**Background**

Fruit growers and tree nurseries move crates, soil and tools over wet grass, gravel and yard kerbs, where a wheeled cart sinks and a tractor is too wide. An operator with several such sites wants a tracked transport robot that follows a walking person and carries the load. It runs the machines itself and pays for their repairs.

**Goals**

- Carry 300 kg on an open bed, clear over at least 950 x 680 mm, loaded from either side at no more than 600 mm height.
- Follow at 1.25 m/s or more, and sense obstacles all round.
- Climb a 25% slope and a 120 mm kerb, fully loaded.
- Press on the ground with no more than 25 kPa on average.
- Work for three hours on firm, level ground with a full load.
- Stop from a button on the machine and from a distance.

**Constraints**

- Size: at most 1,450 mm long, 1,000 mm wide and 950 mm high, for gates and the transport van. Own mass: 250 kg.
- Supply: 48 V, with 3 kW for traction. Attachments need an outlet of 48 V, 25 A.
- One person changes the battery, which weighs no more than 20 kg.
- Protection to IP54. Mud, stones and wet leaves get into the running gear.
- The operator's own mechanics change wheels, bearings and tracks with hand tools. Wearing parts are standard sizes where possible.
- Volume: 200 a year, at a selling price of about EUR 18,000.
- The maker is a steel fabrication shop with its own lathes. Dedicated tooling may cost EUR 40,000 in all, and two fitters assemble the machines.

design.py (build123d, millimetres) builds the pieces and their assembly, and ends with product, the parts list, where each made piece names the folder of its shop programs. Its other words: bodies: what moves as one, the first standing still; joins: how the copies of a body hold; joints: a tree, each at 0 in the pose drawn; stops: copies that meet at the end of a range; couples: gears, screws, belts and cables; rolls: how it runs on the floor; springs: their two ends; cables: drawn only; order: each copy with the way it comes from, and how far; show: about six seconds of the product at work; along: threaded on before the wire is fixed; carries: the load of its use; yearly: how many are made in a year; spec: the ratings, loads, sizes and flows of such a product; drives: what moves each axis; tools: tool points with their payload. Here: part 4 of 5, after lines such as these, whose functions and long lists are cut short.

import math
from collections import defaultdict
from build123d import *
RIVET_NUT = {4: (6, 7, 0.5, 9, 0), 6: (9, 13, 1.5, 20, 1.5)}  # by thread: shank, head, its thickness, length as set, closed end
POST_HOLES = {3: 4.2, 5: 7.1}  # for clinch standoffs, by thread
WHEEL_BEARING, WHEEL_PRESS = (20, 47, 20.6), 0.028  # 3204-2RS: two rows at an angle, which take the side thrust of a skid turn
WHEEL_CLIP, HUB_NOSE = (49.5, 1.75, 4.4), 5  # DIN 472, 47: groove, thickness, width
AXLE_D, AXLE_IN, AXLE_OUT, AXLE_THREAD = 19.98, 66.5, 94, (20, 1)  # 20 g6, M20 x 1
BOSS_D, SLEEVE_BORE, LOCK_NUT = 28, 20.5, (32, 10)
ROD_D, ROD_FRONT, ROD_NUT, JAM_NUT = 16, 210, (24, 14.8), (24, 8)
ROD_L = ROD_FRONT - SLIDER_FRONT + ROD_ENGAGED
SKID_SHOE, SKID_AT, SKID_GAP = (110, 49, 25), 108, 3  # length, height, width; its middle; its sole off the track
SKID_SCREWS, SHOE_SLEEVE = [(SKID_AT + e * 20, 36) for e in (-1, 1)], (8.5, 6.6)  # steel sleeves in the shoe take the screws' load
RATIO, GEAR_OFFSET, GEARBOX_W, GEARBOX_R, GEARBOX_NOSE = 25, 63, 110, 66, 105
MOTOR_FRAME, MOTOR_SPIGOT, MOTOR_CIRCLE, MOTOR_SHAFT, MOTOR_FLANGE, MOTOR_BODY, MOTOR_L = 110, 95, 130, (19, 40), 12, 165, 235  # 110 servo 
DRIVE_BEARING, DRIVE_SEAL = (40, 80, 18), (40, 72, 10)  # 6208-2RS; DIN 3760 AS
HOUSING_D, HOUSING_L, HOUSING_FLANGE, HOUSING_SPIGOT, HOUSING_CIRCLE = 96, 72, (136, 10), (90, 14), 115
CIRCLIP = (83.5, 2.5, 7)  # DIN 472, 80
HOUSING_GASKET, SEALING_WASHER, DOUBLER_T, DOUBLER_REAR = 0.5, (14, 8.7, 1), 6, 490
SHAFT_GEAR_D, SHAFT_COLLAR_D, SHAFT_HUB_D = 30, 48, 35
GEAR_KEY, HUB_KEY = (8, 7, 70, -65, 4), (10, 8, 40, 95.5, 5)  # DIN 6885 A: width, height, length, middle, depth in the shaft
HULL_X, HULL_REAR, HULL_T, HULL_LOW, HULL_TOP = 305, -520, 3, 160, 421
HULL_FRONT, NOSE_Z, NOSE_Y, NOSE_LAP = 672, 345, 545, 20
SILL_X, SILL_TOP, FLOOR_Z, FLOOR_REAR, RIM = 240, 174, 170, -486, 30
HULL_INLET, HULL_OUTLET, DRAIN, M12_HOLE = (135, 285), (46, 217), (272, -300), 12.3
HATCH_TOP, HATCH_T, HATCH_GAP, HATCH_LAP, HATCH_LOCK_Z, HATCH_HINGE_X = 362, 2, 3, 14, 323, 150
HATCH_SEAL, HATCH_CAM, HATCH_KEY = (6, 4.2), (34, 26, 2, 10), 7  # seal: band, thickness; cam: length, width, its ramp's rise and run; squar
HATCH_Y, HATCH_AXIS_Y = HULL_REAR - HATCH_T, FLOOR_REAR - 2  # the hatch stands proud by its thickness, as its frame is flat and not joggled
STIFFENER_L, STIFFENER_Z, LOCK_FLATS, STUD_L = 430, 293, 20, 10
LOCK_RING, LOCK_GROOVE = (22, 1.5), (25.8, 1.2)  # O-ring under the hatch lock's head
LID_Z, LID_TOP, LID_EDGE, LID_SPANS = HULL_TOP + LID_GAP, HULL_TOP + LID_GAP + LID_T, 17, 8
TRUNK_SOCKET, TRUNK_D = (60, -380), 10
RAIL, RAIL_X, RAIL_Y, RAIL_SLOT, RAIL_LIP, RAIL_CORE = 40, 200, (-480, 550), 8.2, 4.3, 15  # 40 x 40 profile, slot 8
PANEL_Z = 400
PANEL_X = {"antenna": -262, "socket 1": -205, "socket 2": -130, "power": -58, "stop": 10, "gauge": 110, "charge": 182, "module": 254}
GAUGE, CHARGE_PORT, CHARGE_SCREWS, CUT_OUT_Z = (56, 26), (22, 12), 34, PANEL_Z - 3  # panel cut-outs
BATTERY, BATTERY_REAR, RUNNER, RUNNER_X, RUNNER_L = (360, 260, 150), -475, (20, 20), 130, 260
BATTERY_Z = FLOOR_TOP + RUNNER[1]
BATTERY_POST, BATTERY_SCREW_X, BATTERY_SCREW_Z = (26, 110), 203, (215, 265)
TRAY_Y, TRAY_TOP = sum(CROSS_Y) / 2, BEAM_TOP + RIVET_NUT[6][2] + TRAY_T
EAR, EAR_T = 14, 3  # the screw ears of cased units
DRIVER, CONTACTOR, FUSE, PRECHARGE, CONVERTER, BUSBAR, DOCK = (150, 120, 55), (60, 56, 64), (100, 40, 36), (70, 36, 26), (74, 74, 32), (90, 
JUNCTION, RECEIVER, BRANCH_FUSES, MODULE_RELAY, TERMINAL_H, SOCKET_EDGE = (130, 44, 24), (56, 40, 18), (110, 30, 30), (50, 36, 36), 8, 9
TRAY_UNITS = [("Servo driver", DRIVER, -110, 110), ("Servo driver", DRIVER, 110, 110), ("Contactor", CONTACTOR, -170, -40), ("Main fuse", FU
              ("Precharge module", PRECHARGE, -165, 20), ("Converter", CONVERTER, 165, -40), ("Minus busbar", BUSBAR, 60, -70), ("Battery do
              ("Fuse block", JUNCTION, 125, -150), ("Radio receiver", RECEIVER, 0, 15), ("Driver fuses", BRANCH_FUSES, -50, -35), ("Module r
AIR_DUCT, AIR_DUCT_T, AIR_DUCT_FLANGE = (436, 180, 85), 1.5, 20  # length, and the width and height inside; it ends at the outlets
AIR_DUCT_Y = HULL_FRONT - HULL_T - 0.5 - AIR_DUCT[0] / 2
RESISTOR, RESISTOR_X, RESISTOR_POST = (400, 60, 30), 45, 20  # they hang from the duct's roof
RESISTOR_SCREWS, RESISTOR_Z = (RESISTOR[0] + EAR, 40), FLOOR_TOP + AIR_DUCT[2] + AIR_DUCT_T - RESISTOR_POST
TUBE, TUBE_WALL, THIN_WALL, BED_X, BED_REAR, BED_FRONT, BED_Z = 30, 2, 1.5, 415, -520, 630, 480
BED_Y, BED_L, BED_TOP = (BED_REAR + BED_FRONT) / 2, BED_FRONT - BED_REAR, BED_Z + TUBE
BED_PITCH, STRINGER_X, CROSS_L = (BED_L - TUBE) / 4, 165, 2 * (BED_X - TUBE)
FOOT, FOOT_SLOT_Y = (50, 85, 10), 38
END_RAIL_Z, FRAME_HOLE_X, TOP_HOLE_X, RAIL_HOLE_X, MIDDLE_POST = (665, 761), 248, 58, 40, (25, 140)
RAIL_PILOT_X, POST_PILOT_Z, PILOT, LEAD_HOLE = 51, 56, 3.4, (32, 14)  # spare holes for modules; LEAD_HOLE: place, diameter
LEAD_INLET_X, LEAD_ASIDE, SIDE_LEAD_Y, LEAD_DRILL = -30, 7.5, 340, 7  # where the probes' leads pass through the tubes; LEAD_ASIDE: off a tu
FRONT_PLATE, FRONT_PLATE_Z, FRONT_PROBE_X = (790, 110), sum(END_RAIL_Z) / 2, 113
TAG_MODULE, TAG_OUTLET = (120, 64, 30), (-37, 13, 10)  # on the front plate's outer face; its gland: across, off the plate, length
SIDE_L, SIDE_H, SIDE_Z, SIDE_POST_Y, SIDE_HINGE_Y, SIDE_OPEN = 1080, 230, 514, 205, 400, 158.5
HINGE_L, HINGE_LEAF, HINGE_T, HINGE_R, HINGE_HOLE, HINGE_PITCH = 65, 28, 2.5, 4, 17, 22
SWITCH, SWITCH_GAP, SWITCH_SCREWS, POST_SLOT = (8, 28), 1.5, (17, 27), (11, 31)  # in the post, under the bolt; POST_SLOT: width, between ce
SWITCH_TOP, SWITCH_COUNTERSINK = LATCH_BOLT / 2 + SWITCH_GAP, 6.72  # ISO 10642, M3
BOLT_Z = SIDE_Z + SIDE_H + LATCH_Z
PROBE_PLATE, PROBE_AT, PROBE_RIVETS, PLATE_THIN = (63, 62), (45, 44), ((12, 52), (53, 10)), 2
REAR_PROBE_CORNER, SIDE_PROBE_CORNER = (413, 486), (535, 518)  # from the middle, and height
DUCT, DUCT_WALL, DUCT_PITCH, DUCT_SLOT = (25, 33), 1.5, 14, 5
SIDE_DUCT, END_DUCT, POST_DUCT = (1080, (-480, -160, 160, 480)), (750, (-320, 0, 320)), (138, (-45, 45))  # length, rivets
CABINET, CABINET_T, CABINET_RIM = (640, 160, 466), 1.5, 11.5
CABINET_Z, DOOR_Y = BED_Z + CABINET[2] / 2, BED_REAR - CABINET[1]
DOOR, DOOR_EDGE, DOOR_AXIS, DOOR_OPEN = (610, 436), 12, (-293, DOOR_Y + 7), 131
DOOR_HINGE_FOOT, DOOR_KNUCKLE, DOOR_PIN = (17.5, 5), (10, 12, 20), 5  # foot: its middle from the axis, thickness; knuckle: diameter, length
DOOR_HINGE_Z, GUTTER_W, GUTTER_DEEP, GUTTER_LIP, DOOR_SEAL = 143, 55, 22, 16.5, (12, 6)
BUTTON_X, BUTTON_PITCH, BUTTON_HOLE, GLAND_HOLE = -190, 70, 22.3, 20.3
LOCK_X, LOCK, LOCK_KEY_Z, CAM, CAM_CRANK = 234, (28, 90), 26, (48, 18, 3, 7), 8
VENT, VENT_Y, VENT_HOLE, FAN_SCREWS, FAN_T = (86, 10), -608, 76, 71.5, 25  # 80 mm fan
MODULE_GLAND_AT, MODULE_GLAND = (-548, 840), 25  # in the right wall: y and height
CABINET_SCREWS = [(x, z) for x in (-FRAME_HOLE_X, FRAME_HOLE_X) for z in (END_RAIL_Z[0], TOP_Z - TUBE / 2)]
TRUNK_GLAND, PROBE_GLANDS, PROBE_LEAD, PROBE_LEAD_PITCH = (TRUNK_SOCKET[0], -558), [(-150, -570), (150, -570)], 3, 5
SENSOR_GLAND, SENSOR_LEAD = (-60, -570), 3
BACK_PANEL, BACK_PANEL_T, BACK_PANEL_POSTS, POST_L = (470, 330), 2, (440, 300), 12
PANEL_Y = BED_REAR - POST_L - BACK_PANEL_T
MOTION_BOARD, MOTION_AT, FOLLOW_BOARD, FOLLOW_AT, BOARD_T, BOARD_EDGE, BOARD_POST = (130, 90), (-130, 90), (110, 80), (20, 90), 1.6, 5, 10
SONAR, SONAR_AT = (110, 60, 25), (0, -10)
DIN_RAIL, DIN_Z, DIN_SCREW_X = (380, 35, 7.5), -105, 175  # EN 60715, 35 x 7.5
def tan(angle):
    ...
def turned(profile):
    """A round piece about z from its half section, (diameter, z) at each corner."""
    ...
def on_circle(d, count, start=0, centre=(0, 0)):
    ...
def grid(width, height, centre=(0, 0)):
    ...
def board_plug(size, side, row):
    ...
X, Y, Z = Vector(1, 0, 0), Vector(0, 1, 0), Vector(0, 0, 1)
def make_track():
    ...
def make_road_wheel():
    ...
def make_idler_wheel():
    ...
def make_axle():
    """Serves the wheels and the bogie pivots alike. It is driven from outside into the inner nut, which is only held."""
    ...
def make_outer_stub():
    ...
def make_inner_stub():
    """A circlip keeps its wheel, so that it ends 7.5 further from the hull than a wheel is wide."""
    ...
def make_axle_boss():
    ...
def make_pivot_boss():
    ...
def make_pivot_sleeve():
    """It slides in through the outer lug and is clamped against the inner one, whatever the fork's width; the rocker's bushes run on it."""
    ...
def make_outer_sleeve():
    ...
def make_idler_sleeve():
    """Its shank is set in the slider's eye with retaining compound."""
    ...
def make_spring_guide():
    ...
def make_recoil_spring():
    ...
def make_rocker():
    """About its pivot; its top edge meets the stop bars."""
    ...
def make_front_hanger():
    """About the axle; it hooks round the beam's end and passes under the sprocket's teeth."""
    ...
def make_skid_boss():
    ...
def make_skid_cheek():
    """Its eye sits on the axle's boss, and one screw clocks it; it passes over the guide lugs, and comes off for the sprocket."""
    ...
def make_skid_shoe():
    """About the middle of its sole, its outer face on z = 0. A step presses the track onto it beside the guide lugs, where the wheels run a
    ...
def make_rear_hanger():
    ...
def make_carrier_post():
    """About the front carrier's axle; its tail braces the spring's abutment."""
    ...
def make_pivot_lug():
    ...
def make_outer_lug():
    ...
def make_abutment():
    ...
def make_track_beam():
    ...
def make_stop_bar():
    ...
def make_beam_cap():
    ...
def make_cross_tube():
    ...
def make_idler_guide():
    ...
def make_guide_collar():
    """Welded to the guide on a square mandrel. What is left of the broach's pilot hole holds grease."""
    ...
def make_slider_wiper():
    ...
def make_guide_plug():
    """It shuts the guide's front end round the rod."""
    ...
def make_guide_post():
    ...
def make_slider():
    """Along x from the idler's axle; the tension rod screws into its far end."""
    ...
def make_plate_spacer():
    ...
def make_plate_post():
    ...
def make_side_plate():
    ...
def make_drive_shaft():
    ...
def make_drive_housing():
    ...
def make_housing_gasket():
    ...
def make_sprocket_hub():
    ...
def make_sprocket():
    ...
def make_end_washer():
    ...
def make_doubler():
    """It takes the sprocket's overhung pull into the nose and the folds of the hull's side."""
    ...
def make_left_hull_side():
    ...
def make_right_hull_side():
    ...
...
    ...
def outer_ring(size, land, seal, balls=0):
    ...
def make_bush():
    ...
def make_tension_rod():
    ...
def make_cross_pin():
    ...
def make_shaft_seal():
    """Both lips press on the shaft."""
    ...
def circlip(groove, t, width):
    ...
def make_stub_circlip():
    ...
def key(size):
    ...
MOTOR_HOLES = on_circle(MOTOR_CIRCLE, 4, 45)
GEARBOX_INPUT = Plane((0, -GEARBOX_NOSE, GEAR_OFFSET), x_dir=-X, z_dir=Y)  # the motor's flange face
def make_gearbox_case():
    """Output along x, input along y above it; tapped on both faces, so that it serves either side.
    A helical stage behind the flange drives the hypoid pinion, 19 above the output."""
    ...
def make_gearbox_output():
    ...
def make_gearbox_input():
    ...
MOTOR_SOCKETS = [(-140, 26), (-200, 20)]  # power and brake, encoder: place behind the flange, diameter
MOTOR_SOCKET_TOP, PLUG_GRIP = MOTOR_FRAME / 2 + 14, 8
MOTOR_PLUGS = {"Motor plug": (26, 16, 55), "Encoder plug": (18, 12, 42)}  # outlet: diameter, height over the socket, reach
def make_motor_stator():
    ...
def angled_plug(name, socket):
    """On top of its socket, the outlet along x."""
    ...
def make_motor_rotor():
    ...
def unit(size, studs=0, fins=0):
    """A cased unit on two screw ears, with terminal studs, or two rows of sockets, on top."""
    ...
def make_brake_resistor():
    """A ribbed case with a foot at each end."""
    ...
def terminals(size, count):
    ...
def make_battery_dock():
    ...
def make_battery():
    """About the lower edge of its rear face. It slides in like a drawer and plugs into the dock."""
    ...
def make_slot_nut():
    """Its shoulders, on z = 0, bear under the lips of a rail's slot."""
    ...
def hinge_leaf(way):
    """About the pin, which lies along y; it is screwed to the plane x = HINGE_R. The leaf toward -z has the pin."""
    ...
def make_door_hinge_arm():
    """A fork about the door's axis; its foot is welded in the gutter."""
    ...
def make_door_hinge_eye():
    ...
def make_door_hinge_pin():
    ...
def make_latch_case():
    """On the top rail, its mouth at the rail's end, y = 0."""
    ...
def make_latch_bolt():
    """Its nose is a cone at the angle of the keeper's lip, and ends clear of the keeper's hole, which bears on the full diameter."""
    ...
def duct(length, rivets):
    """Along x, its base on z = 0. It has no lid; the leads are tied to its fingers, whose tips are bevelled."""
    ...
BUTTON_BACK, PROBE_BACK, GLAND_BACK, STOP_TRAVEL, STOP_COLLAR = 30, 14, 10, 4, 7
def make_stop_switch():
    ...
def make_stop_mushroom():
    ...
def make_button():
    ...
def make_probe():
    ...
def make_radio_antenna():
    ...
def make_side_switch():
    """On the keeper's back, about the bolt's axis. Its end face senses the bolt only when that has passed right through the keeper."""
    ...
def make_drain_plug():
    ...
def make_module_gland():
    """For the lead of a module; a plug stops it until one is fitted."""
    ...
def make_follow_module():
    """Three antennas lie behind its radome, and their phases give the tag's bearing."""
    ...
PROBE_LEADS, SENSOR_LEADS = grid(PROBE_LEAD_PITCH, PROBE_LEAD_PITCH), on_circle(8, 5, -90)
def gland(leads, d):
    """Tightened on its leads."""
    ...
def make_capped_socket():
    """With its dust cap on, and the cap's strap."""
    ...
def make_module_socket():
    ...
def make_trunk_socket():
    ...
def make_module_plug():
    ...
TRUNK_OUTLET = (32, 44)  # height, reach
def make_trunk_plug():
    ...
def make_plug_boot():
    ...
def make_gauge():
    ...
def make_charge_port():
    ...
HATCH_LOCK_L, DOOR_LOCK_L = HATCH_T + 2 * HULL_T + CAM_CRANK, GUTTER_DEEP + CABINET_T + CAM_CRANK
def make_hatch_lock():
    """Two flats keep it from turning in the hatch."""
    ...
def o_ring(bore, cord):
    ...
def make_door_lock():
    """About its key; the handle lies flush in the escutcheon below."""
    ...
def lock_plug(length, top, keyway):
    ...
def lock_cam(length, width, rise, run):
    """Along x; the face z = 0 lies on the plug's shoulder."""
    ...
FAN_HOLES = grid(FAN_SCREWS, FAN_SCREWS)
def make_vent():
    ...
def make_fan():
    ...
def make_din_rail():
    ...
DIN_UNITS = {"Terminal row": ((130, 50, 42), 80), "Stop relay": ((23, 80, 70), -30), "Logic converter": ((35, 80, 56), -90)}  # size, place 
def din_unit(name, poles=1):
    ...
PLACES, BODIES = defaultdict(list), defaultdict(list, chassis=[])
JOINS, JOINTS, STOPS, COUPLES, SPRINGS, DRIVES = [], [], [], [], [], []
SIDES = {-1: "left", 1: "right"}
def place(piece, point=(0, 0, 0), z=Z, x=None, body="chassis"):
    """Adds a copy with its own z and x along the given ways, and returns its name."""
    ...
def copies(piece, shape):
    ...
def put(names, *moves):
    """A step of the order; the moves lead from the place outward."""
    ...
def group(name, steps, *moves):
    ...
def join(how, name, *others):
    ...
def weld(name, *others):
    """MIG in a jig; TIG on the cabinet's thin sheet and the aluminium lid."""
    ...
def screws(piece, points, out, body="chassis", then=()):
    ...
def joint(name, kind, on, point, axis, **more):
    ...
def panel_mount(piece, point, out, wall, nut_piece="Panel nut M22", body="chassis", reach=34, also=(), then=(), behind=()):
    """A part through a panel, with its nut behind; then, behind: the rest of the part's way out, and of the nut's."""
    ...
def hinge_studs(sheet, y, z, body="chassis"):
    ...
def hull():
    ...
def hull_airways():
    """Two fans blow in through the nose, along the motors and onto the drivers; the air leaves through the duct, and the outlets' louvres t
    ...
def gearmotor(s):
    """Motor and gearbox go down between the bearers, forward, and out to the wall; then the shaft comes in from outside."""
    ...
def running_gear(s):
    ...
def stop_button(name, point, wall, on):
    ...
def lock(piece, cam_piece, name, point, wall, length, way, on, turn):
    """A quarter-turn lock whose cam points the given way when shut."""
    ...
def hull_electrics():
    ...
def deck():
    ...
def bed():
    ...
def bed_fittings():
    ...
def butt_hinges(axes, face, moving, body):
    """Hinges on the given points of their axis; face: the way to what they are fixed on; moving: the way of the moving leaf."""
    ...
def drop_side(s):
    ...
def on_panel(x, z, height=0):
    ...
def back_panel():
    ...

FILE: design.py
def cabinet():
    (width, _, height), t, back = CABINET, CABINET_T, Vector(0, BED_REAR, CABINET_Z)
    shell = place("Cabinet shell", back)
    caps = {1: weld(place("Cabinet roof", back + Z * height / 2), shell), -1: weld(place("Cabinet floor", back - Z * height / 2, -Z, -X), shell)}
    middle = Vector(0, DOOR_Y + GUTTER_DEEP + t, CABINET_Z)
    sides = [weld(place("Side gutter", middle + X * s * (width / 2 - t), -Y, Z * s), shell) for s in SIDES]
    ends = [weld(place("Long gutter", middle + Z * e * (height / 2 - t), -Y, -X * e), caps[e], shell, *sides) for e in (-1, 1)]
    axes = [(*DOOR_AXIS, CABINET_Z + e * DOOR_HINGE_Z - DOOR_KNUCKLE[2] / 2) for e in (-1, 1)]
    forks = [weld(place("Door hinge arm", point), sides[0]) for point in axes]
    steps = [put(shell), put([join("press", place("Cabinet clinch nut", (x, BED_REAR - t, z), -Y), shell) for x, z in CABINET_SCREWS], -Y * 10),
             put([join("press", place("Panel standoff", back + Vector(x, 0, z), -Y), shell) for x, z in grid(*BACK_PANEL_POSTS)], Y * 15),
             *group("hinge gutter", [put(sides[0]), put(forks, -Y * 20)], Y * 20, Z * 480), put(sides[1], Y * 20, Z * 480), put(ends[0], -Z * 60), put(ends[1], Z * 60), put(caps[1], Z * 20), put(caps[-1], -Z * 20)]
    for s in SIDES:
        wall = Vector(s * width / 2, VENT_Y, CABINET_Z)
        inside = [wall + Vector(-s * (t + FAN_T * (s < 0)), u, v) for u, v in FAN_HOLES]
        steps.append(put(place("Vent", wall, X * s, Y * s), X * s * 15))
        steps += [put(place("Fan", wall + X * t, X), X * 60, -Y * 130), screws("Fan screw", inside, X, then=[X * 30, -Y * 130])] if s < 0 else [screws("Unit screw", inside, -X, then=[-X * 70, -Y * 130])]
    steps += panel_mount("Module gland", (width / 2, *MODULE_GLAND_AT), X, t, "Module gland nut", reach=70, behind=[-Y * 160])[1] + panel_mount("Trunk gland", (*TRUNK_GLAND, BED_Z + t), Z, t, "Gland nut", reach=70, then=[-Y * 160])[1]
    for piece, p in (*[("Probe gland", p) for p in PROBE_GLANDS], ("Sensor gland", SENSOR_GLAND)):
        steps += panel_mount(piece, (*p, BED_Z), -Z, t, "Gland nut", reach=15)[1]
    steps += group("back panel", back_panel(), -Y * 170) + [screws("Panel screw", [on_panel(*p) for p in grid(*BACK_PANEL_POSTS)], -Y)]
    door, face = "cabinet door", Vector(0, DOOR_Y, CABINET_Z)
    leaf = place("Cabinet door", face, -Y, body=door)
    pins = [join("press", place("Door hinge pin", point), fork) for point, fork in zip(axes, forks)]
    eyes = [weld(place("Door hinge eye", point, body=door), leaf) for point in axes]
    fittings = [put(join("glue", place("Door seal", face + Y * t, Y, body=door), leaf), Y * 20), *stop_button("door stop", face + Vector(BUTTON_X, 0, BUTTON_PITCH), t, door)]
    for k in (0, -1):
        fittings += panel_mount("Door button", face + Vector(BUTTON_X, 0, k * BUTTON_PITCH), -Y, t, body=door)[1]
    cam, more = lock("Door lock", "Lock cam", "door lock", face + Vector(LOCK_X, 0, LOCK_KEY_Z), t, DOOR_LOCK_L, X, door, 1)
    steps += group(door, [put(leaf), put(eyes, Y * 30), *fittings, *more], -X * 20, -Y * 70)
    steps[-1]["turn"] = {"at": (width / 2 - GUTTER_W, middle.Y, CABINET_Z), "axis": (0, 0, 1), "angle": 4}
    steps.append(put(pins, Z * 45, -Y * 30))
    joint(door, "hinge", "chassis", (*DOOR_AXIS, CABINET_Z), -Z, range=[0, DOOR_OPEN], after={"door lock": 90}, holds_by=[cam, sides[1]])
    STOPS.append({"joint": door, "at": DOOR_OPEN, "between": [leaf, shell]})
    return group("cabinet", steps, -Y * 60) + [screws("Cabinet screw", [(x, BED_REAR + THIN_WALL, z) for x, z in CABINET_SCREWS], Y, then=[Y * TUBE])]


def battery_and_hatch():
    steps = [put(place("Battery", (0, BATTERY_REAR, BATTERY_Z)), -Y * 340), screws("Cover screw", [(s * BATTERY_SCREW_X, BATTERY_REAR - EAR_T, z) for s in SIDES for z in BATTERY_SCREW_Z], -Y)]
    steps.append(put(join("glue", place("Hatch seal", (0, HULL_REAR + HULL_T, sum(HATCH_OPENING[1:]) / 2), -Y), "Hatch frame-1"), -Y * 10))
    leaf, axis = place("Hatch", body="hatch"), Vector(0, HATCH_AXIS_Y, FLOOR_Z - HINGE_R)
    stiffener = weld(place("Hatch stiffener", (0, HATCH_Y + HATCH_T + RUNNER[0] / 2, STIFFENER_Z), body="hatch"), leaf)
    cam, more = lock("Hatch lock", "Hatch cam", "hatch lock", (0, HATCH_Y, HATCH_LOCK_Z), HATCH_T, HATCH_LOCK_L, Z, "hatch", 1)
    hang, moving, fixed = butt_hinges([axis + X * s * HATCH_HINGE_X for s in SIDES], Z, -Y, "hatch")
    joint("hatch", "hinge", "chassis", axis, X, range=[0, 138], after={"hatch lock": 90}, holds_by=[cam, "Hatch frame-1"])  # open, it lies on the ground
    o_ring = place("Lock O-ring", (0, HATCH_Y - LOCK_GROOVE[1] / 2, HATCH_LOCK_Z), -Y, body="hatch")
    steps += group("hatch", [put(leaf), hinge_studs(leaf, HATCH_AXIS_Y - HINGE_HOLE, FLOOR_Z + HATCH_T, "hatch"), put(stiffener, Y * 40), put(o_ring, -Y * 5), *more], -Z * 26, -Y * 60)
    return steps + [*hang, *[put([place("Hinge nut", p, -Z, body=body) for p in holes], -Z * 10) for holes, body in ((moving, "hatch"), (fixed, "chassis"))]]


ORDER = hull() + gearmotor(-1) + gearmotor(1) + hull_airways() + running_gear(-1) + running_gear(1) + hull_electrics() + battery_and_hatch() + deck()
ORDER += group("bed", bed() + bed_fittings(), Z * 60)
FOOT_BOLTS = [Vector(s * RAIL_X, BED_Y + e * (BED_PITCH + FOOT_SLOT_Y), BED_Z) for s in SIDES for e in (-1, 1)]
ORDER += [put([place("Foot washer", p) for p in FOOT_BOLTS], Z * 10), screws("Foot screw", [p + Z * WASHER_M8[2] for p in FOOT_BOLTS], Z), *drop_side(-1), *drop_side(1), *cabinet()]
ORDER += [put(place("Trunk plug", (*TRUNK_SOCKET, LID_TOP)), Z * 90), put([place(piece, (PANEL_X["module"], HULL_REAR, PANEL_Z), -Y) for piece in ("Module plug", "Plug boot")], -Y * 20)]


# Wiring
CABLES, CABLE_BEND = [], 3.4  # bend radius, in diameters
RED, BLUE, ORANGE, SHEATH = "#b01e1e plastic", "#1e3c96 plastic", "#e07814 plastic", "black rubber"


def cable(d, *corners, finish=SHEATH):
    """Round each corner on an arc; a corner is a point on the chassis, or (body, point)."""
    bodies, points = zip(*[(c[0], Vector(c[1])) if isinstance(c, tuple) and len(c) == 2 else ("chassis", Vector(c)) for c in corners])
    ways = [(b - a).normalized() for a, b in zip(points, points[1:])]
    through = [(bodies[0], points[0], ways[0])]
    for body, point, before, after in zip(bodies[1:], points[1:], ways, ways[1:]):
        cut = CABLE_BEND * d * tan(before.get_angle(after) / 2)
        through += [(body, point - before * cut, before), (body, point + after * cut, after)][:1 + (cut > 0.01)]
    through.append((bodies[-1], points[-1], ways[-1]))
    CABLES.append({"d": d, "finish": finish, "through": [[body, tuple(point), tuple(way)] for body, point, way in through]})


def tray_pin(k, x, row=0):
    """On top of the tray's unit k: a stud, or a socket in its rear (-1) or front (1) row."""
    _, size, u, v = TRAY_UNITS[k]
    return Vector(u + x, v + row * (size[1] / 2 - SOCKET_EDGE), TRAY_TOP + size[2] + TERMINAL_H)


def studs(k, count=2):
    return [tray_pin(k, x) for x, _ in terminals(TRAY_UNITS[k][1], count)]


def over(d, a, b, z, *via, finish=SHEATH):
    """Up from one terminal in the hull, across at a height, and down to the other."""
    cable(d, a, *[(x, y, z) for x, y in [(a.X, a.Y), *via, (b.X, b.Y)]], b, finish=finish)


def hull_wiring():
    contactor, (fused, inlet, tap), minus, dock, branches = studs(2), studs(3, 3), studs(6, 4), studs(7), studs(10, 4)
    inner, outer = [[tray_pin(8, 14 * k, row) for k in range(-4, 5)] for row in (1, -1)]
    over(12, dock[0], inlet, 316, finish=RED)
    over(12, fused, contactor[0], 344, finish=RED)
    over(12, contactor[1], branches[2], 356, finish=RED)
    over(12, dock[1], minus[1], 314)
    for k, s in enumerate(SIDES):
        over(9, branches[1 + 2 * k], tray_pin(k, -s * 25, -1), 325 + 11 * k, finish=RED)
        over(9, minus[2 * k], tray_pin(k, -s * 55, -1), 324, (minus[2 * k].X, 0))
        for (piece, (_, height, reach)), d, x, finish in zip(MOTOR_PLUGS.items(), (16, 7), (10, 50), (ORANGE, SHEATH)):
            start, end = (PLACES[piece][k] * Location((reach, 0, height))).position, tray_pin(k, s * x, 1)
            cable(d, start, (end.X, start.Y, start.Z), (end.X, end.Y, start.Z), end, finish=finish)
        start, end, mouth = Vector(s * RESISTOR_X, AIR_DUCT_Y - RESISTOR[0] / 2, RESISTOR_Z - 20), tray_pin(k, -s * 40, 1), AIR_DUCT_Y - AIR_DUCT[0] / 2 - 5
        cable(6, start, (start.X, mouth, start.Z), (start.X, mouth, 316), (end.X, end.Y, 316), end)
        over(5, inner[4 + k], tray_pin(k, s * 10, -1), 380 + 8 * k)
    over(3, branches[0], tray_pin(4, 24, -1), 290, finish=RED)
    over(7, tap, inner[0], 340, finish=RED)
    over(7, minus[3], inner[1], 287)
    over(5, inner[2], tray_pin(4, 15, 1), 371)
    _, size, x, y = TRAY_UNITS[2]
    coil, drive = Vector(x, y + size[1] / 2, TRAY_TOP + size[2] - 10), tray_pin(4, x - TRAY_UNITS[4][2], -1)
    cable(3, coil, (x, drive.Y, coil.Z), drive)
    for s in SIDES:
        fan = Vector(s * (HULL_INLET[0] - 33), HULL_FRONT - HULL_T - FAN_T + 6, HULL_INLET[1] + 40)
        over(3, inner[3] + X * s * 2.5, fan, 350 + 2 * s, (fan.X, 80))
    over(5, inner[6], tray_pin(9, 15, -1), 300)
    for k, x in ((7, -5), (8, 20)):
        over(6, inner[k], tray_pin(5, x, -1), 292, finish=RED if k == 7 else BLUE)
    level, back = 365, {"socket 1": 16, "socket 2": 16, "power": BUTTON_BACK, "stop": BUTTON_BACK, "gauge": 24, "charge": 18, "module": 18, "antenna": 12}
    over(8, outer[8], tray_pin(11, -18, -1), 320)
    over(3, outer[4] - X * 3, tray_pin(11, -17, 1), 332)
    ends = [*outer[:4], *outer[6:8], tray_pin(11, 5, 1), tray_pin(9, -15, -1)]
    for (name, behind), end, d in zip(back.items(), ends, (5, 5, 5, 5, 3, 8, 8, 3)):
        x, z = PANEL_X[name], CUT_OUT_Z if name in ("gauge", "charge") else PANEL_Z
        cable(d, (x, HULL_REAR + behind, z), (x, -465, z), (x, -420, level), (x, -380, level), (end.X, -225, level), (end.X, end.Y, level), end)
    # One trunk joins hull and cabinet; it unplugs at the lid, and passes under the bed
    end, (x, y), (height, reach), low = outer[5] - X * 6, TRUNK_SOCKET, TRUNK_OUTLET, LID_TOP + 9
    cable(TRUNK_D, end, (end.X, end.Y, level), (end.X, -225, level), (x, y, level), (x, y, LID_TOP - back["module"]))
    cable(TRUNK_D, (x, y - reach, LID_TOP + height), (x, y - reach - 12, LID_TOP + height), (x, y - reach - 50, low), (*TRUNK_GLAND, low),
          (*TRUNK_GLAND, CABINET_Z + DIN_Z - DIN_UNITS["Terminal row"][0][1] / 2))


def cabinet_wiring():
    rail = lambda name, x=0, z=0: (DIN_UNITS[name][1] + x, DIN_Z + z, DIN_UNITS[name][0][2])
    row = lambda k, z: rail("Terminal row", 6.5 * k + 3.25, z)
    sonar = lambda x, z: (SONAR_AT[0] + x, SONAR_AT[1] + z * (SONAR[1] / 2 - SOCKET_EDGE), SONAR[2] + TERMINAL_H)
    plug = lambda size, at, *where: (*[a + b for a, b in zip(at, board_plug(size, *where))], BOARD_POST - BACK_PANEL_T + BOARD_T)
    motion, follow = lambda *where: plug(MOTION_BOARD, MOTION_AT, *where), lambda *where: plug(FOLLOW_BOARD, FOLLOW_AT, *where)
    lifted = lambda height, *points: [on_panel(*p[:2], height) for p in points]
    for d, a, b, height, via in ((4, row(-9, -8), rail("Logic converter", 0, -20), 88, []), (4, row(-9, 8), rail("Stop relay", 0, -3), 90, []),
                                 (4, row(-7, 8), motion(-1, 1), 62, [(37.75, -55), (-225, -55), (-225, 110)]), (3, row(-5, 8), motion(-1, 0), 68, [(50.75, -50), (-212, -50), (-212, 90)]),
                                 (3, row(-3, 8), motion(-1, -1), 74, [(63.75, -45), (-189, -45)]), (3, rail("Stop relay", 0, 22), motion(1, -1), 84, [(-71, -83)]),
                                 (4, motion(1, 1), follow(-1, 1), 32, []), (4, follow(-1, -1), sonar(-29, 1), 50, [])):
        cable(d, on_panel(*a), *lifted(height, a, *via, b), on_panel(*b))
    for k, start in enumerate([*[row(pole, -8) for pole in range(5, 9)], follow(1, 1)]):
        sensor_cable(k, on_panel(*start), on_panel(*start[:2], 80 + 4.5 * k))
    fan = Vector(-CABINET[0] / 2 + 14, VENT_Y, CABINET_Z - 40)
    cable(3, on_panel(*row(-1, -8)), *lifted(PANEL_Y - VENT_Y, row(-1, -8), (row(-1, -8)[0], -150), (fan.X, -150)), fan)
    for k in (-1, 0, 1):  # each hangs in a loop beside the door's hinges
        button, start, sag, lane = Vector(BUTTON_X, DOOR_Y + BUTTON_BACK, CABINET_Z + k * BUTTON_PITCH), row(2 + k, -8), -170 - 7 * k, 61 + 5 * k
        beside = Vector(-250 - 7 * k, button.Y + 18, button.Z)
        cable(4, on_panel(*start), *lifted(lane, start, (start[0], sag), (beside.X, sag)), (beside.X, PANEL_Y - lane, BED_Z + 20),
              *[("cabinet door", p) for p in ((beside.X, beside.Y, BED_Z + 20), beside, button + Y * 18, button)])
    for s, gland in zip(SIDES, PROBE_GLANDS):
        for k in range(4):
            probe_cable(s, k, gland, sonar(s * 10 * (k + 1), -1))


# Each lead has its lane in the ducts: outward from their middle, and under the bed. None enters the cargo space.
SENSOR_LANES, PROBE_LANES = {-1: (-3, 6), 1: (0, 13), 0: (-4, 25)}, [(-LEAD_ASIDE, 6), (4, 19), (4, 13), (0, 19)]
LEAD_TURN = 21  # two bends of a lead take this much


def duct_lane(s, outward, under):
    """The lane's y at the rear and in front, its x at one side, and its z."""
    return BED_REAR + TUBE / 2 - outward, BED_FRONT - TUBE / 2 + outward, s * (BED_X - TUBE / 2 + outward), BED_Z - under


def duct_slot(middle, count):
    """So many pitches from the middle of a duct."""
    return middle + count * DUCT_PITCH


def sensor_cable(k, start, lifted):
    """Through the sensor gland and along the ducts: up inside a corner post to its switch, or up the front to the tag locator."""
    (s, e), (u, v) = ((-1, -1), (-1, 1), (1, 1), (1, -1), (-1, 0))[k], SENSOR_LEADS[4 - k]
    (rear, front, side, z), x, y, low = duct_lane(s, *SENSOR_LANES[e]), SENSOR_GLAND[0] + u, SENSOR_GLAND[1] - v, BED_Z - DUCT[1] - 7 - v
    level = CABINET_Z - 157 - 0.8 * v
    way = [start, lifted, (lifted.X, lifted.Y, level), (x, lifted.Y, level), (x, y, level), (x, y, low), (x, rear, low), (x + s * 50, rear, z)]
    if e:
        switch = Vector(s * (BED_X - TUBE / 2), BED_Y + e * (BED_L / 2 - TUBE + SWITCH[0] / 2), BOLT_Z - SWITCH_TOP - SWITCH[1])
        way += [(side, rear, z), (side, switch.Y, z)] if e > 0 else [(switch.X, rear, z), (switch.X, rear, END_RAIL_Z[0] - TUBE), switch - Z * TUBE]
        way.append(switch)
    else:
        post, middle, ahead = TAG_OUTLET[0], BED_FRONT - TUBE / 2, BED_FRONT + PLATE_THIN + TAG_OUTLET[1]
        slots = [duct_slot(BED_TOP + MIDDLE_POST[1] / 2, count) for count in (-2.5, 2.5)]
        way += [(side, rear, z), (side, front, z), (post - 110, front, z), (post - 60, front, low), (post, front, low), (post, ahead, low), (post, ahead, slots[0]),
                (post, middle, slots[0]), (post, middle, slots[1]), (post, ahead, slots[1]), (post, ahead, FRONT_PLATE_Z - TAG_MODULE[1] / 2 - TAG_OUTLET[2])]
    cable(SENSOR_LEAD, *way)


def probe_cable(s, k, gland, socket):
    """From the sonar controller through a floor gland and along the ducts to probe k of one side, counted from the rear."""
    (v, u), (rear, front, side, z) = PROBE_LEADS[k], duct_lane(s, *PROBE_LANES[k])
    x, y = gland[0] + s * u, gland[1] + v
    start, low = on_panel(*socket), BED_Z - DUCT[1] - 5 + v
    lane = -590 + 4 * k
    way = [start, (start.X, lane, start.Z), (x + s * 25, lane, start.Z), (x + s * 25, lane, 570), (x, y, 520), (x, y, low), (x, rear, low), (x + s * 60, rear, z)]
    if k == 0:  # up inside the corner post, and out through its wall
        probe, post = Vector(s * (REAR_PROBE_CORNER[0] - PROBE_AT[0]), BED_REAR - PLATE_THIN + PROBE_BACK, REAR_PROBE_CORNER[1] + PROBE_AT[1]), s * (BED_X - TUBE / 2)
        way += [(post, rear, z), (post, rear, probe.Z), (probe.X, rear, probe.Z), probe]
    elif k < 3:  # free along the hinge, outside and below the sill; then through the side's bottom rail
        e, body = 2 * k - 3, f"{SIDES[s]} drop side"
        probe = Vector(s * (BED_X + PLATE_THIN - PROBE_BACK), BED_Y + e * (SIDE_PROBE_CORNER[0] - PROBE_AT[0]), SIDE_PROBE_CORNER[1] + PROBE_AT[1])
        inside, outside, leave, enter, run = s * (BED_X - TUBE / 2 - LEAD_ASIDE), s * (BED_X + 11), duct_slot(BED_Y, e * 12.5), BED_Y + e * SIDE_LEAD_Y, SIDE_Z + TUBE / 2
        way += [(side, rear, z), (side, leave, z), (outside, leave, z), (outside, leave + e * LEAD_TURN, z),
                *[(body, p) for p in ((outside, enter - e * LEAD_TURN, run), (outside, enter, run), (inside, enter, run), (inside, probe.Y, run), (inside, probe.Y, probe.Z), probe)]]
    else:  # up outside the bed's front, through the post's duct and the lower end rail, and between the rails
        probe, leave, ahead = Vector(s * FRONT_PROBE_X, BED_FRONT + PLATE_THIN - PROBE_BACK, FRONT_PLATE_Z), duct_slot(0, s / 2 - 2), front + LEAD_TURN
        post, hole, run, slot = LEAD_INLET_X + 2 * s, LEAD_HOLE[0] + 2 * s, END_RAIL_Z[0] - 2 * s, duct_slot(BED_TOP + MIDDLE_POST[1] / 2, -3.5)
        way += [(side, rear, z), (side, front, z), (leave, front, z), (leave, ahead, z), (leave, ahead, BED_Z), (post, ahead, BED_TOP), (post, ahead, slot), (post, front, slot),
                (post, front, run), (hole, front, run), (hole, front, run + LEAD_TURN), (hole, front - LEAD_ASIDE, probe.Z), (probe.X, front - LEAD_ASIDE, probe.Z), probe]
    cable(PROBE_LEAD, *way)


hull_wiring()
cabinet_wiring()

if __name__ == "__main__":
    assembly = Compound(children=[
        *copies("Hull floor", make_hull_floor()),  # Hull floor
        *copies("Left hull side", make_left_hull_side()),  # Left hull side
        *copies("Right hull side", make_right_hull_side()),  # Right hull side
        *copies("Rear wall", make_rear_wall()),  # Rear wall
        *copies("Hull nose", make_hull_nose()),  # Hull nose
        *copies("Hull rim", make_hull_rim()),  # Hull rim
        *copies("Hatch frame", make_hatch_frame()),  # Hatch frame
        *copies("Lid bearer", make_lid_bearer()),  # Lid bearer
        *copies("Rail boss", make_rail_boss()),  # Rail boss
        *copies("Doubler", make_doubler()),  # Doubler
        *copies("Battery runner", make_battery_runner()),  # Battery runner
        *copies("Battery guide", make_battery_guide()),  # Battery guide
        *copies("Battery shoe", make_battery_shoe()),  # Battery shoe
        *copies("Battery post", make_battery_post()),  # Battery post
        *copies("Cross tube", make_cross_tube()),  # Cross tube
        *copies("Track beam", make_track_beam()),  # Track beam
        *copies("Beam cap", make_beam_cap()),  # Beam cap
        *copies("Front hanger", make_front_hanger()),  # Front hanger
        *copies("Rear hanger", make_rear_hanger()),  # Rear hanger
        *copies("Skid boss", make_skid_boss()),  # Skid boss
        *copies("Carrier post", make_carrier_post()),  # Carrier post
        *copies("Abutment", make_abutment()),  # Abutment
        *copies("Pivot lug", make_pivot_lug()),  # Pivot lug
        *copies("Outer lug", make_outer_lug()),  # Outer lug
        *copies("Stop bar", make_stop_bar()),  # Stop bar
        *copies("Axle boss", make_axle_boss()),  # Axle boss
        *copies("Plate spacer", make_plate_spacer()),  # Plate spacer
        *copies("Plate post", make_plate_post()),  # Plate post
        *copies("Guide post", make_guide_post()),  # Guide post
        *copies("Idler guide", make_idler_guide()),  # Idler guide
        *copies("Guide collar", make_guide_collar()),  # Guide collar

        *copies("Outer stub", make_outer_stub()),  # Outer stub
        *copies("Inner stub", make_inner_stub()),  # Inner stub
        *copies("Rocker", make_rocker()),  # Rocker
        *copies("Pivot boss", make_pivot_boss()),  # Pivot boss
        *copies("Side plate", make_side_plate()),  # Side plate
        *copies("Skid cheek", make_skid_cheek()),  # Skid cheek
        *copies("Skid shoe", make_skid_shoe()),  # Skid shoe
        *copies("Hatch", make_hatch()),  # Hatch
        *copies("Hatch stiffener", make_hatch_stiffener()),  # Hatch stiffener
        *copies("Hull lid", make_hull_lid()),  # Hull lid
        *copies("Lid upstand", make_lid_upstand()),  # Lid upstand
        *copies("Cover post", make_cover_post()),  # Cover post
        *copies("Fuse cover", make_fuse_cover()),  # Fuse cover
        *copies("Bed rail", make_bed_rail()),  # Bed rail
        *copies("Bed end", make_bed_end()),  # Bed end
        *copies("Bed cross", make_bed_cross()),  # Bed cross
        *copies("Bed stringer", make_bed_stringer()),  # Bed stringer
        *copies("Bed foot", make_bed_foot()),  # Bed foot
        *copies("Left post", make_left_post()),  # Left post
        *copies("Right post", make_right_post()),  # Right post
        *copies("Slope tube", make_slope_tube()),  # Slope tube
        *copies("Top rail", make_top_rail()),  # Top rail
        *copies("End rail", make_end_rail()),  # End rail
        *copies("Middle post", make_middle_post()),  # Middle post
        *copies("Front plate", make_front_plate()),  # Front plate
        *copies("Side top rail", make_side_top_rail()),  # Side top rail
        *copies("Side bottom rail", make_side_bottom_rail()),  # Side bottom rail
        *copies("Side end post", make_side_end_post()),  # Side end post
        *copies("Side post", make_side_post()),  # Side post
        *copies("Probe plate", make_probe_plate()),  # Probe plate
        *copies("Keeper", make_keeper()),  # Keeper
        *copies("Mirrored keeper", make_mirrored_keeper()),  # Mirrored keeper
        *copies("Cabinet shell", make_cabinet_shell()),  # Cabinet shell
        *copies("Cabinet roof", make_cabinet_roof()),  # Cabinet roof
        *copies("Cabinet floor", make_cabinet_floor()),  # Cabinet floor
        *copies("Long gutter", make_long_gutter()),  # Long gutter
        *copies("Side gutter", make_side_gutter()),  # Side gutter
        *copies("Cabinet door", make_cabinet_door()),  # Cabinet door
        *copies("Sprocket", make_sprocket()),  # Sprocket
        *copies("Axle", make_axle()),  # Axle
        *copies("Pivot sleeve", make_pivot_sleeve()),  # Pivot sleeve
        *copies("Outer sleeve", make_outer_sleeve()),  # Outer sleeve
        *copies("Idler sleeve", make_idler_sleeve()),  # Idler sleeve
        *copies("Slider", make_slider()),  # Slider
        *copies("Drive shaft", make_drive_shaft()),  # Drive shaft
        *copies("Sprocket hub", make_sprocket_hub()),  # Sprocket hub
        *copies("End washer", make_end_washer()),  # End washer
        *copies("Drive housing", make_drive_housing()),  # Drive housing
        *copies("Deck rail", make_deck_rail()),  # Deck rail
        *copies("Driver tray", make_driver_tray()),  # Driver tray
        *copies("Air duct", make_air_duct()),  # Air duct
        *copies("Back panel", make_back_panel()),  # Back panel
        *copies("Road wheel", make_road_wheel()),  # Road wheel
        *copies("Idler wheel", make_idler_wheel()),  # Idler wheel
        *copies("Spring guide", make_spring_guide()),  # Spring guide
        *copies("Recoil spring", make_recoil_spring()),  # Recoil spring
        *copies("Housing gasket", make_housing_gasket()),  # Housing gasket
        *copies("Lid seal", make_lid_seal()),  # Lid seal
        *copies("Boss seal", make_boss_seal()),  # Boss seal
        *copies("Fuse cover seal", make_fuse_cover_seal()),  # Fuse cover seal
        *copies("Hatch seal", make_hatch_seal()),  # Hatch seal
        *copies("Door seal", make_door_seal()),  # Door seal
        *copies("Slider wiper", make_slider_wiper()),  # Slider wiper
        *copies("Guide plug", make_guide_plug()),  # Guide plug
        *copies("Motion board", make_motion_board()),  # Motion board
        *copies("Follow board", make_follow_board()),  # Follow board
        *copies("Track", make_track()),  # Track
        *copies("Wheel bearing inner ring", inner_ring(WHEEL_BEARING, 28.6, 8)),  # Wheel bearing inner ring
        *copies("Wheel bearing outer ring", outer_ring(WHEEL_BEARING, 28.6, 40, 8)),  # Wheel bearing outer ring
        *copies("Drive bearing inner ring", inner_ring(DRIVE_BEARING, 52, 12)),  # Drive bearing inner ring
        *copies("Drive bearing outer ring", outer_ring(DRIVE_BEARING, 52, 69, 12)),  # Drive bearing outer ring
        *copies("Shaft seal", make_shaft_seal()),  # Shaft seal
        *copies("Sealing washer", ring(*SEALING_WASHER[:2], 0, SEALING_WASHER[2])),  # Sealing washer
        *copies("Wheel circlip", circlip(*WHEEL_CLIP)),  # Wheel circlip
        *copies("Stub circlip", make_stub_circlip()),  # Stub circlip
        *copies("Drive circlip", circlip(*CIRCLIP)),  # Drive circlip
        *copies("Gearbox key", key(GEAR_KEY)),  # Gearbox key
        *copies("Hub key", key(HUB_KEY)),  # Hub key
        *copies("Gearbox case", make_gearbox_case()),  # Gearbox case
        *copies("Gearbox output", make_gearbox_output()),  # Gearbox output
        *copies("Gearbox input", make_gearbox_input()),  # Gearbox input
        *copies("Motor stator", make_motor_stator()),  # Motor stator
        *copies("Motor rotor", make_motor_rotor()),  # Motor rotor
        *copies("Motor plug", angled_plug("Motor plug", MOTOR_SOCKETS[0][1])),  # Motor plug
        *copies("Encoder plug", angled_plug("Encoder plug", MOTOR_SOCKETS[1][1])),  # Encoder plug
        *copies("Lock nut", make_lock_nut()),  # Lock nut
        *copies("Cross pin", make_cross_pin()),  # Cross pin
        *copies("Bush", make_bush()),  # Bush
        *copies("Tension rod", make_tension_rod()),  # Tension rod
        *copies("Jam nut", nut(ROD_D, *JAM_NUT)),  # Jam nut
        *copies("Rod nut", nut(ROD_D, *ROD_NUT)),  # Rod nut
        *copies("Grease nipple", make_grease_nipple()),  # Grease nipple
        *copies("Battery", make_battery()),  # Battery
        *copies("Battery dock", make_battery_dock()),  # Battery dock
        *copies("Servo driver", unit(DRIVER, fins=9)),  # Servo driver
        *copies("Contactor", unit(CONTACTOR, 2)),  # Contactor
        *copies("Module relay", unit(MODULE_RELAY)),  # Module relay
        *copies("Main fuse", unit(FUSE, 3)),  # Main fuse
        *copies("Driver fuses", unit(BRANCH_FUSES, 4)),  # Driver fuses
        *copies("Precharge module", unit(PRECHARGE)),  # Precharge module
        *copies("Brake resistor", make_brake_resistor()),  # Brake resistor
        *copies("Converter", unit(CONVERTER)),  # Converter
        *copies("Fuse block", unit(JUNCTION)),  # Fuse block
        *copies("Minus busbar", unit(BUSBAR, 4)),  # Minus busbar
        *copies("Stop switch", make_stop_switch()),  # Stop switch
        *copies("Stop mushroom", make_stop_mushroom()),  # Stop mushroom
        *copies("Power button", make_button()),  # Power button
        *copies("Door button", make_button()),  # Door button
        *copies("Radio antenna", make_radio_antenna()),  # Radio antenna
        *copies("Capped socket", make_capped_socket()),  # Capped socket
        *copies("Module socket", make_module_socket()),  # Module socket
        *copies("Module plug", make_module_plug()),  # Module plug
        *copies("Plug boot", make_plug_boot()),  # Plug boot
        *copies("Trunk socket", make_trunk_socket()),  # Trunk socket
        *copies("Trunk plug", make_trunk_plug()),  # Trunk plug
        *copies("Battery gauge", make_gauge()),  # Battery gauge
        *copies("Charge port", make_charge_port()),  # Charge port
        *copies("Probe", make_probe()),  # Probe
        *copies("Side switch", make_side_switch()),  # Side switch
        *copies("Follow module", make_follow_module()),  # Follow module
        *copies("Radio receiver", unit(RECEIVER)),  # Radio receiver
        *copies("Sonar controller", unit(SONAR)),  # Sonar controller
        *copies("DIN rail", make_din_rail()),  # DIN rail
        *copies("Terminal row", din_unit("Terminal row", 20)),  # Terminal row
        *copies("Stop relay", din_unit("Stop relay")),  # Stop relay
        *copies("Logic converter", din_unit("Logic converter")),  # Logic converter
        *copies("Fan", make_fan()),  # Fan
        *copies("Hull fan", make_fan()),  # Hull fan
        *copies("Vent", make_vent()),  # Vent
        *copies("Outlet vent", make_vent()),  # Outlet vent
        *copies("Side duct", duct(*SIDE_DUCT)),  # Side duct
        *copies("End duct", duct(*END_DUCT)),  # End duct
        *copies("Post duct", duct(*POST_DUCT)),  # Post duct
        *copies("Trunk gland", gland([(0, 0)], TRUNK_D)),  # Trunk gland
        *copies("Probe gland", gland(PROBE_LEADS, PROBE_LEAD)),  # Probe gland
        *copies("Sensor gland", gland(SENSOR_LEADS, SENSOR_LEAD)),  # Sensor gland
        *copies("Module gland", make_module_gland()),  # Module gland
        *copies("Module gland nut", nut(MODULE_GLAND, 32, 6)),  # Module gland nut
        *copies("Rail grommet", make_grommet("Rail grommet")),  # Rail grommet
        *copies("Side grommet", make_grommet("Side grommet")),  # Side grommet
        *copies("Post grommet", make_grommet("Post grommet")),  # Post grommet
        *copies("Drain plug", make_drain_plug()),  # Drain plug
        *copies("Gland nut", nut(20, 26, 5)),  # Gland nut
        *copies("Panel nut M22", nut(22, 25, 4)),  # Panel nut M22
        *copies("Panel nut M16", nut(16, 19, 3)),  # Panel nut M16
        *copies("Panel nut M12", nut(12, 15, 3)),  # Panel nut M12
        *copies("Hinge fixed leaf", hinge_leaf(-1)),  # Hinge fixed leaf
        *copies("Hinge moving leaf", hinge_leaf(1)),  # Hinge moving leaf
        *copies("Door hinge arm", make_door_hinge_arm()),  # Door hinge arm
        *copies("Door hinge eye", make_door_hinge_eye()),  # Door hinge eye
        *copies("Door hinge pin", make_door_hinge_pin()),  # Door hinge pin
        *copies("Latch case", make_latch_case()),  # Latch case
        *copies("Latch bolt", make_latch_bolt()),  # Latch bolt
        *copies("Door lock", make_door_lock()),  # Door lock
        *copies("Door lock plug", lock_plug(DOOR_LOCK_L, 6, (1.6, 8, 1.5))),  # Door lock plug
        *copies("Hatch lock", make_hatch_lock()),  # Hatch lock
        *copies("Hatch lock plug", lock_plug(HATCH_LOCK_L, 4, (HATCH_KEY,) * 3)),  # Hatch lock plug
        *copies("Lock O-ring", o_ring(*LOCK_RING)),  # Lock O-ring
        *copies("Lock cam", lock_cam(*CAM)),  # Lock cam
        *copies("Hatch cam", lock_cam(*HATCH_CAM)),  # Hatch cam
        *copies("Cam washer", ring(15, 5.3, 0, 1)),  # Cam washer
        *copies("Slot nut", make_slot_nut()),  # Slot nut
        *copies("Foot washer", ring(*WASHER_M8[:2], 0, WASHER_M8[2])),  # Foot washer
        *copies("Rail washer", ring(*WASHER_M8[:2], 0, WASHER_M8[2])),  # Rail washer
        *copies("Hinge stud", turned([(0, 0), (4, 0), (4, STUD_L), (0, STUD_L)])),  # Hinge stud
        *copies("Hinge nut", nut(4, 7, 3.2)),  # Hinge nut
        *copies("Unit stud", turned([(0, 0), (4, 0), (4, STUD_L), (0, STUD_L)])),  # Unit stud
        *copies("Unit nut", nut(4, 7, 3.2)),  # Unit nut
        *copies("Cabinet clinch nut", clinch_nut(6)),  # Cabinet clinch nut
        *copies("Panel clinch nut", clinch_nut(4)),  # Panel clinch nut
        *copies("Panel standoff", ring(POST_HOLES[5], 5, 0, POST_L)),  # Panel standoff
        *copies("Resistor standoff", ring(POST_HOLES[5], 5, 0, RESISTOR_POST)),  # Resistor standoff
        *copies("Board standoff", ring(POST_HOLES[3], 3, 0, BOARD_POST)),  # Board standoff
        *copies("Housing screw", make_screw("Housing screw")),  # Housing screw
        *copies("Motor screw", make_screw("Motor screw")),  # Motor screw
        *copies("Sprocket screw", make_screw("Sprocket screw")),  # Sprocket screw
        *copies("Shaft screw", make_screw("Shaft screw")),  # Shaft screw
        *copies("Rail screw", make_screw("Rail screw")),  # Rail screw
        *copies("Foot screw", make_screw("Foot screw")),  # Foot screw
        *copies("Cover screw", make_screw("Cover screw")),  # Cover screw
        *copies("Lid screw", make_screw("Lid screw")),  # Lid screw
        *copies("Rim screw", make_screw("Rim screw")),  # Rim screw
        *copies("Tray screw", make_screw("Tray screw")),  # Tray screw
        *copies("Cabinet screw", make_screw("Cabinet screw")),  # Cabinet screw
        *copies("Panel screw", make_screw("Panel screw")),  # Panel screw
        *copies("Small screw", make_screw("Small screw")),  # Small screw
        *copies("Unit screw", make_screw("Unit screw")),  # Unit screw
        *copies("Hinge screw", make_screw("Hinge screw")),  # Hinge screw
        *copies("Fan screw", make_screw("Fan screw")),  # Fan screw
        *copies("Board screw", make_screw("Board screw")),  # Board screw
        *copies("Socket screw", make_screw("Socket screw")),  # Socket screw
        *copies("Cheek screw", make_screw("Cheek screw")),  # Cheek screw
        *copies("Shoe sleeve", ring(*SHOE_SLEEVE, 0, SKID_SHOE[2])),  # Shoe sleeve
        *copies("Shoe screw", make_screw("Shoe screw")),  # Shoe screw
        *copies("Switch screw", make_switch_screw()),  # Switch screw
        *copies("Short rivet", make_rivet("Short rivet")),  # Short rivet
        *copies("Plate rivet", make_rivet("Plate rivet")),  # Plate rivet
        *copies("Keeper rivet", make_rivet("Keeper rivet")),  # Keeper rivet
        *copies("Hull rivet nut", make_rivet_nut("Hull rivet nut")),  # Hull rivet nut
        *copies("Rim rivet nut", make_rivet_nut("Rim rivet nut")),  # Rim rivet nut
        *copies("Bed rivet nut", make_rivet_nut("Bed rivet nut")),  # Bed rivet nut
        *copies("Side rivet nut", make_rivet_nut("Side rivet nut")),  # Side rivet nut
    ])

BLACK, BLACK_STEEL, BLACK_PLASTIC, RUBBER, GREY, STOP_RED = "#1e1f1e paint", "blackened steel", "#1e1f1f plastic", "black rubber", "#b4b5ba plastic", "#a01c1c plastic"
MOTOR = "brushless servo motor 48 V 1500 W 3000 rpm, 110 frame, with 24 V spring-applied brake 10 N m and 2500-line encoder"
GEARBOX = f"two-stage helical-hypoid gearbox {RATIO}:1, size 63, hollow shaft {SHAFT_GEAR_D}, 180 N m rated, 350 N m for starting"
WHEEL_BEARING_NAME = "double-row angular contact ball bearing 3204-2RS, 20 x 47 x 20.6"
STOP_BUTTON, PLUG = "emergency stop button 22 mm, two break contacts, twist release, IP65", "round metal plug 22 mm with angled boot"
HINGE, SPRING_BOLT = "stainless butt hinge 65 x 56", "spring-loaded slam bolt 8 mm with a coned nose, 10 N"
FLUSH_LOCK, CAM_LOCK = "flush quarter-turn cabinet lock with detent and gasket, IP65", f"quarter-turn cam lock for a square T-key {HATCH_KEY}, with detent and sealed plug, IP65"


def made(name, material, finish=BLACK, **more):
    return {name: {"folder": name.lower().replace(" ", "_"), "material": material, "finish": finish, **more}}


def bought(name, finish, material, grams, **more):
    return {"bought": name, "finish": finish, "material": material, "grams": grams, **more}


def thread(d, pitch, start, end, male=False):
    """Between two points, or two heights on the z axis."""
    start, end = [tuple(p) if isinstance(p, (tuple, Vector)) else (0, 0, p) for p in (start, end)]
    return {"male": male, "d": d, "pitch": pitch, "from": start, "to": end}


def rivet_nut(d, grip, spacer_head):
    _, _, _, length, closed = RIVET_NUT[d]
    head = f"a spacer head {spacer_head} high" if spacer_head else "a flat head"
    name = f"closed-end rivet nut M{d} with {head}, sealed" if closed else f"small-head rivet nut M{d}"
    return bought(name, "zinc steel", "steel", 6 if closed else 1.3, set=True, threads=[thread(d, {4: 0.7, 6: 1}[d], -grip - BULGE, 2 * closed - length)])


def barrel(d, length):
    return thread(d, 1, 0, -length, True)


GEARBOX_THREADS = [thread(8, 1.25, (s * GEARBOX_W / 2, *p), (s * (GEARBOX_W / 2 - 16), *p)) for s in SIDES for p in on_circle(HOUSING_CIRCLE, 6)]
GEARBOX_THREADS += [thread(8, 1.25, GEARBOX_INPUT.from_local_coords((*p, 0)), GEARBOX_INPUT.from_local_coords((*p, MOTOR_FLANGE + 2))) for p in MOTOR_HOLES]
MOTOR_THREADS = [thread(d, 1, (0, MOTOR_SOCKET_TOP, z), (0, MOTOR_SOCKET_TOP - PLUG_GRIP - 2, z), True) for z, d in MOTOR_SOCKETS]
VENT_THREADS = [thread(4, 0.7, (*p, 0), (*p, VENT[1] - 0.8)) for p in FAN_HOLES]
LATCHES, DROP_SIDES = [[j["name"] for j in JOINTS if j["name"].endswith(kind)] for kind in ("latch", "drop side")]

product = {
    "name": "Tracked follow-me transport robot",
    "yearly": 200,
    "pieces": {
        **made("Hull floor", "mild steel S235"),
        **made("Left hull side", "mild steel S235"),
        **made("Right hull side", "mild steel S235"),
        **made("Rear wall", "mild steel S235"),
        **made("Hull nose", "mild steel S235"),
        **made("Hull rim", "mild steel S235"),
        **made("Hatch frame", "mild steel S235"),
        **made("Lid bearer", "mild steel S235"),
        **made("Rail boss", "mild steel S235"),
        **made("Doubler", "mild steel S235"),
        **made("Battery runner", "mild steel S235"),
        **made("Battery guide", "mild steel S235"),
        **made("Battery shoe", "mild steel S235"),
        **made("Battery post", "mild steel S235"),
        **made("Cross tube", "mild steel S235"),
        **made("Track beam", "mild steel S235"),
        **made("Beam cap", "mild steel S235"),
        **made("Front hanger", "structural steel S355"),
        **made("Rear hanger", "structural steel S355"),
        **made("Skid boss", "structural steel S355"),
        **made("Carrier post", "structural steel S355"),
        **made("Abutment", "structural steel S355"),
        **made("Pivot lug", "mild steel S235"),
        **made("Outer lug", "mild steel S235"),
        **made("Stop bar", "structural steel S355"),
        **made("Axle boss", "structural steel S355"),
        **made("Plate spacer", "mild steel S235"),
        **made("Plate post", "mild steel S235"),
        **made("Guide post", "mild steel S235"),
        **made("Idler guide", "mild steel S235"),
        **made("Guide collar", "structural steel S355"),
        **made("Outer stub", "structural steel S355"),
        **made("Inner stub", "structural steel S355"),
        **made("Rocker", "structural steel S355"),
        **made("Pivot boss", "structural steel S355"),
        **made("Side plate", "mild steel S235"),
        **made("Skid cheek", "structural steel S355"),
        **made("Skid shoe", "acetal (POM)", BLACK_PLASTIC),
        **made("Hatch", "mild steel S235"),
        **made("Hatch stiffener", "mild steel S235"),
        **made("Hull lid", "aluminium 5052-H32"),
        **made("Lid upstand", "aluminium 5052-H32"),
        **made("Cover post", "aluminium 6061-T6"),
        **made("Fuse cover", "aluminium 5052-H32"),
        **made("Bed rail", "mild steel S235"),
        **made("Bed end", "mild steel S235"),
        **made("Bed cross", "mild steel S235"),
        **made("Bed stringer", "mild steel S235"),
        **made("Bed foot", "mild steel S235"),
        **made("Left post", "mild steel S235"),
        **made("Right post", "mild steel S235"),
        **made("Slope tube", "mild steel S235"),
        **made("Top rail", "mild steel S235"),
        **made("End rail", "mild steel S235"),
        **made("Middle post", "mild steel S235"),
        **made("Front plate", "mild steel S235"),
        **made("Side top rail", "mild steel S235"),
        **made("Side bottom rail", "mild steel S235"),
        **made("Side end post", "mild steel S235"),
        **made("Side post", "mild steel S235"),
        **made("Probe plate", "mild steel S235"),
        **made("Keeper", "mild steel S235"),
        **made("Mirrored keeper", "mild steel S235"),
        **made("Cabinet shell", "steel DC01"),
        **made("Cabinet roof", "steel DC01"),
        **made("Cabinet floor", "steel DC01"),
        **made("Long gutter", "steel DC01"),
        **made("Side gutter", "steel DC01"),
        **made("Cabinet door", "steel DC01"),
        **made("Sprocket", "steel C45"),
        **made("Axle", "steel C45", BLACK_STEEL),
        **made("Pivot sleeve", "stainless steel 304", "stainless steel"),
        **made("Outer sleeve", "mild steel S235", BLACK_STEEL),
        **made("Idler sleeve", "mild steel S235", BLACK_STEEL),
        **made("Slider", "steel C45", BLACK_STEEL),
        **made("Drive shaft", "steel C45", BLACK_STEEL),
        **made("Sprocket hub", "steel C45", BLACK_STEEL),
        **made("End washer", "mild steel S235", BLACK_STEEL),
        **made("Drive housing", "aluminium 6061-T6"),
        **made("Deck rail", "aluminium 6063-T6"),
        **made("Driver tray", "aluminium 5052-H32", "aluminium"),
        **made("Air duct", "aluminium 5052-H32", "aluminium"),
        **made("Back panel", "aluminium 5052-H32", "aluminium"),
        **made("Road wheel", "aluminium A380"),
        **made("Idler wheel", "aluminium A380"),
        **made("Spring guide", "mild steel S235", BLACK_STEEL),
        **made("Recoil spring", "spring steel", BLACK),
        **made("Housing gasket", "card", "#3a3a38 plastic"),
        **made("Lid seal", "foam", RUBBER),
        **made("Boss seal", "foam", RUBBER),
        **made("Fuse cover seal", "foam", RUBBER),
        **made("Hatch seal", "foam", RUBBER),
        **made("Door seal", "foam", RUBBER),
        **made("Slider wiper", "rubber NBR", RUBBER),
        **made("Guide plug", "foam", RUBBER),
        **made("Motion board", "FR4", "green plastic"),
        **made("Follow board", "FR4", "green plastic"),
        "Track": bought("rubber track 148 x 60 x 49, with steel cords and cores", RUBBER, "rubber NR", 7500),
        "Wheel bearing inner ring": bought(WHEEL_BEARING_NAME, "steel", "steel", 55),
        "Wheel bearing outer ring": bought(WHEEL_BEARING_NAME, BLACK_STEEL, "steel", 105),
        "Drive bearing inner ring": bought("ball bearing 6208-2RS, 40 x 80 x 18", "steel", "steel", 120),
        "Drive bearing outer ring": bought("ball bearing 6208-2RS, 40 x 80 x 18", "steel", "steel", 250),
        "Shaft seal": bought("double-lip shaft seal DIN 3760 AS 40 x 72 x 10", RUBBER, "rubber NBR", 35),
        "Sealing washer": bought("self-centring bonded sealing washer M8, 8.7 x 14 x 1", "zinc steel", "steel", 0.6),
        "Wheel circlip": bought("circlip DIN 472 47 x 1.75", BLACK_STEEL, "spring steel", 7.5, flexible=True),
        "Stub circlip": bought("circlip DIN 471 20 x 1.2", BLACK_STEEL, "spring steel", 1.3),
        "Drive circlip": bought("circlip DIN 472 80 x 2.5", BLACK_STEEL, "spring steel", 22, flexible=True),
        "Gearbox key": bought("parallel key DIN 6885 A 8 x 7 x 70", "steel", "steel", 30),
        "Hub key": bought("parallel key DIN 6885 A 10 x 8 x 40", "steel", "steel", 24),
        "Gearbox case": bought(GEARBOX, "grey paint", "aluminium", 3600, threads=GEARBOX_THREADS),
        "Gearbox output": bought(GEARBOX, "steel", "steel", 2100),
        "Gearbox input": bought(GEARBOX, "steel", "steel", 600),
        "Motor stator": bought(MOTOR, BLACK, "aluminium", 5600, threads=MOTOR_THREADS),
        "Motor rotor": bought(MOTOR, "steel", "steel", 2000),
        "Motor plug": bought("keyed angled power plug, 4 + 2 poles, 40 A, 120 A for 10 s", "zinc steel", "zinc", 130, threads=[thread(MOTOR_SOCKETS[0][1], 1, -PLUG_GRIP, 0)]),
        "Encoder plug": bought("keyed angled signal plug, 15 poles", "zinc steel", "zinc", 60, threads=[thread(MOTOR_SOCKETS[1][1], 1, -PLUG_GRIP, 0)]),
        "Lock nut": bought("self-locking slotted nut GUK M20 x 1", BLACK_STEEL, "steel", 28, threads=[thread(*AXLE_THREAD, 0, LOCK_NUT[1])]),
        "Cross pin": bought("spring pin ISO 8752 3 x 40", BLACK_STEEL, "spring steel", 1.4),
        "Bush": bought("flanged plain bush ISO 3547 25 x 28 x 21.5, PTFE-lined", "bronze", "bronze", 25),
        "Tension rod": {"bought": f"ROD M{ROD_D}x{ROD_L}", "finish": BLACK_STEEL},
        "Jam nut": {"bought": "ISO4035 M16", "finish": BLACK_STEEL},
        "Rod nut": {"bought": "ISO4032 M16", "finish": BLACK_STEEL},
        "Grease nipple": bought("angled grease nipple DIN 71412 C M6", "zinc steel", "steel", 7, threads=[thread(6, 1, 0, -5.5, True)]),
        "Battery": bought("lithium battery pack 48 V 40 Ah, 120 A, 250 A for 10 s, with protection board and thermistor, as a set with its off-board charger of 15 A", "blue paint", "steel", 16000),
        "Battery dock": bought("floating blind-mate battery connector 250 A", BLACK_PLASTIC, "PBT-GF30 V0", 220),
        "Servo driver": bought("servo driver 48 V 40 A, 120 A peak, CAN, with brake output, 30 A braking chopper, input for its resistor's thermal switch, and thermal derating", "aluminium", "aluminium", 950),
        "Contactor": bought("DC contactor 250 A, coil 24 V, with mirror contact", BLACK_PLASTIC, "PBT-GF30 V0", 480),
        "Module relay": bought("two-pole DC relay 48 V 40 A, coil 12 V 2 W with suppressor, keyed plugs", BLACK_PLASTIC, "PBT-GF30 V0", 140),
        "Main fuse": bought("covered holder with a slow fuse 200 A 80 V and a tap fuse 50 A", BLACK_PLASTIC, "PBT-GF30 V0", 190),
        "Driver fuses": bought("covered holder with two slow fuses 100 A 80 V and one of 5 A", BLACK_PLASTIC, "PBT-GF30 V0", 150),
        "Precharge module": bought("precharge controller 48 V, 47 ohm 50 W, input 24 V, with coil output that closes at 90% bus voltage", BLACK_PLASTIC, "PBT-GF30 V0", 90),
        "Brake resistor": bought("aluminium-cased braking resistor 2 ohm 800 W, 1800 W for 60 s, with thermal switch and silicone leads, IP54", "aluminium", "aluminium", 1300),
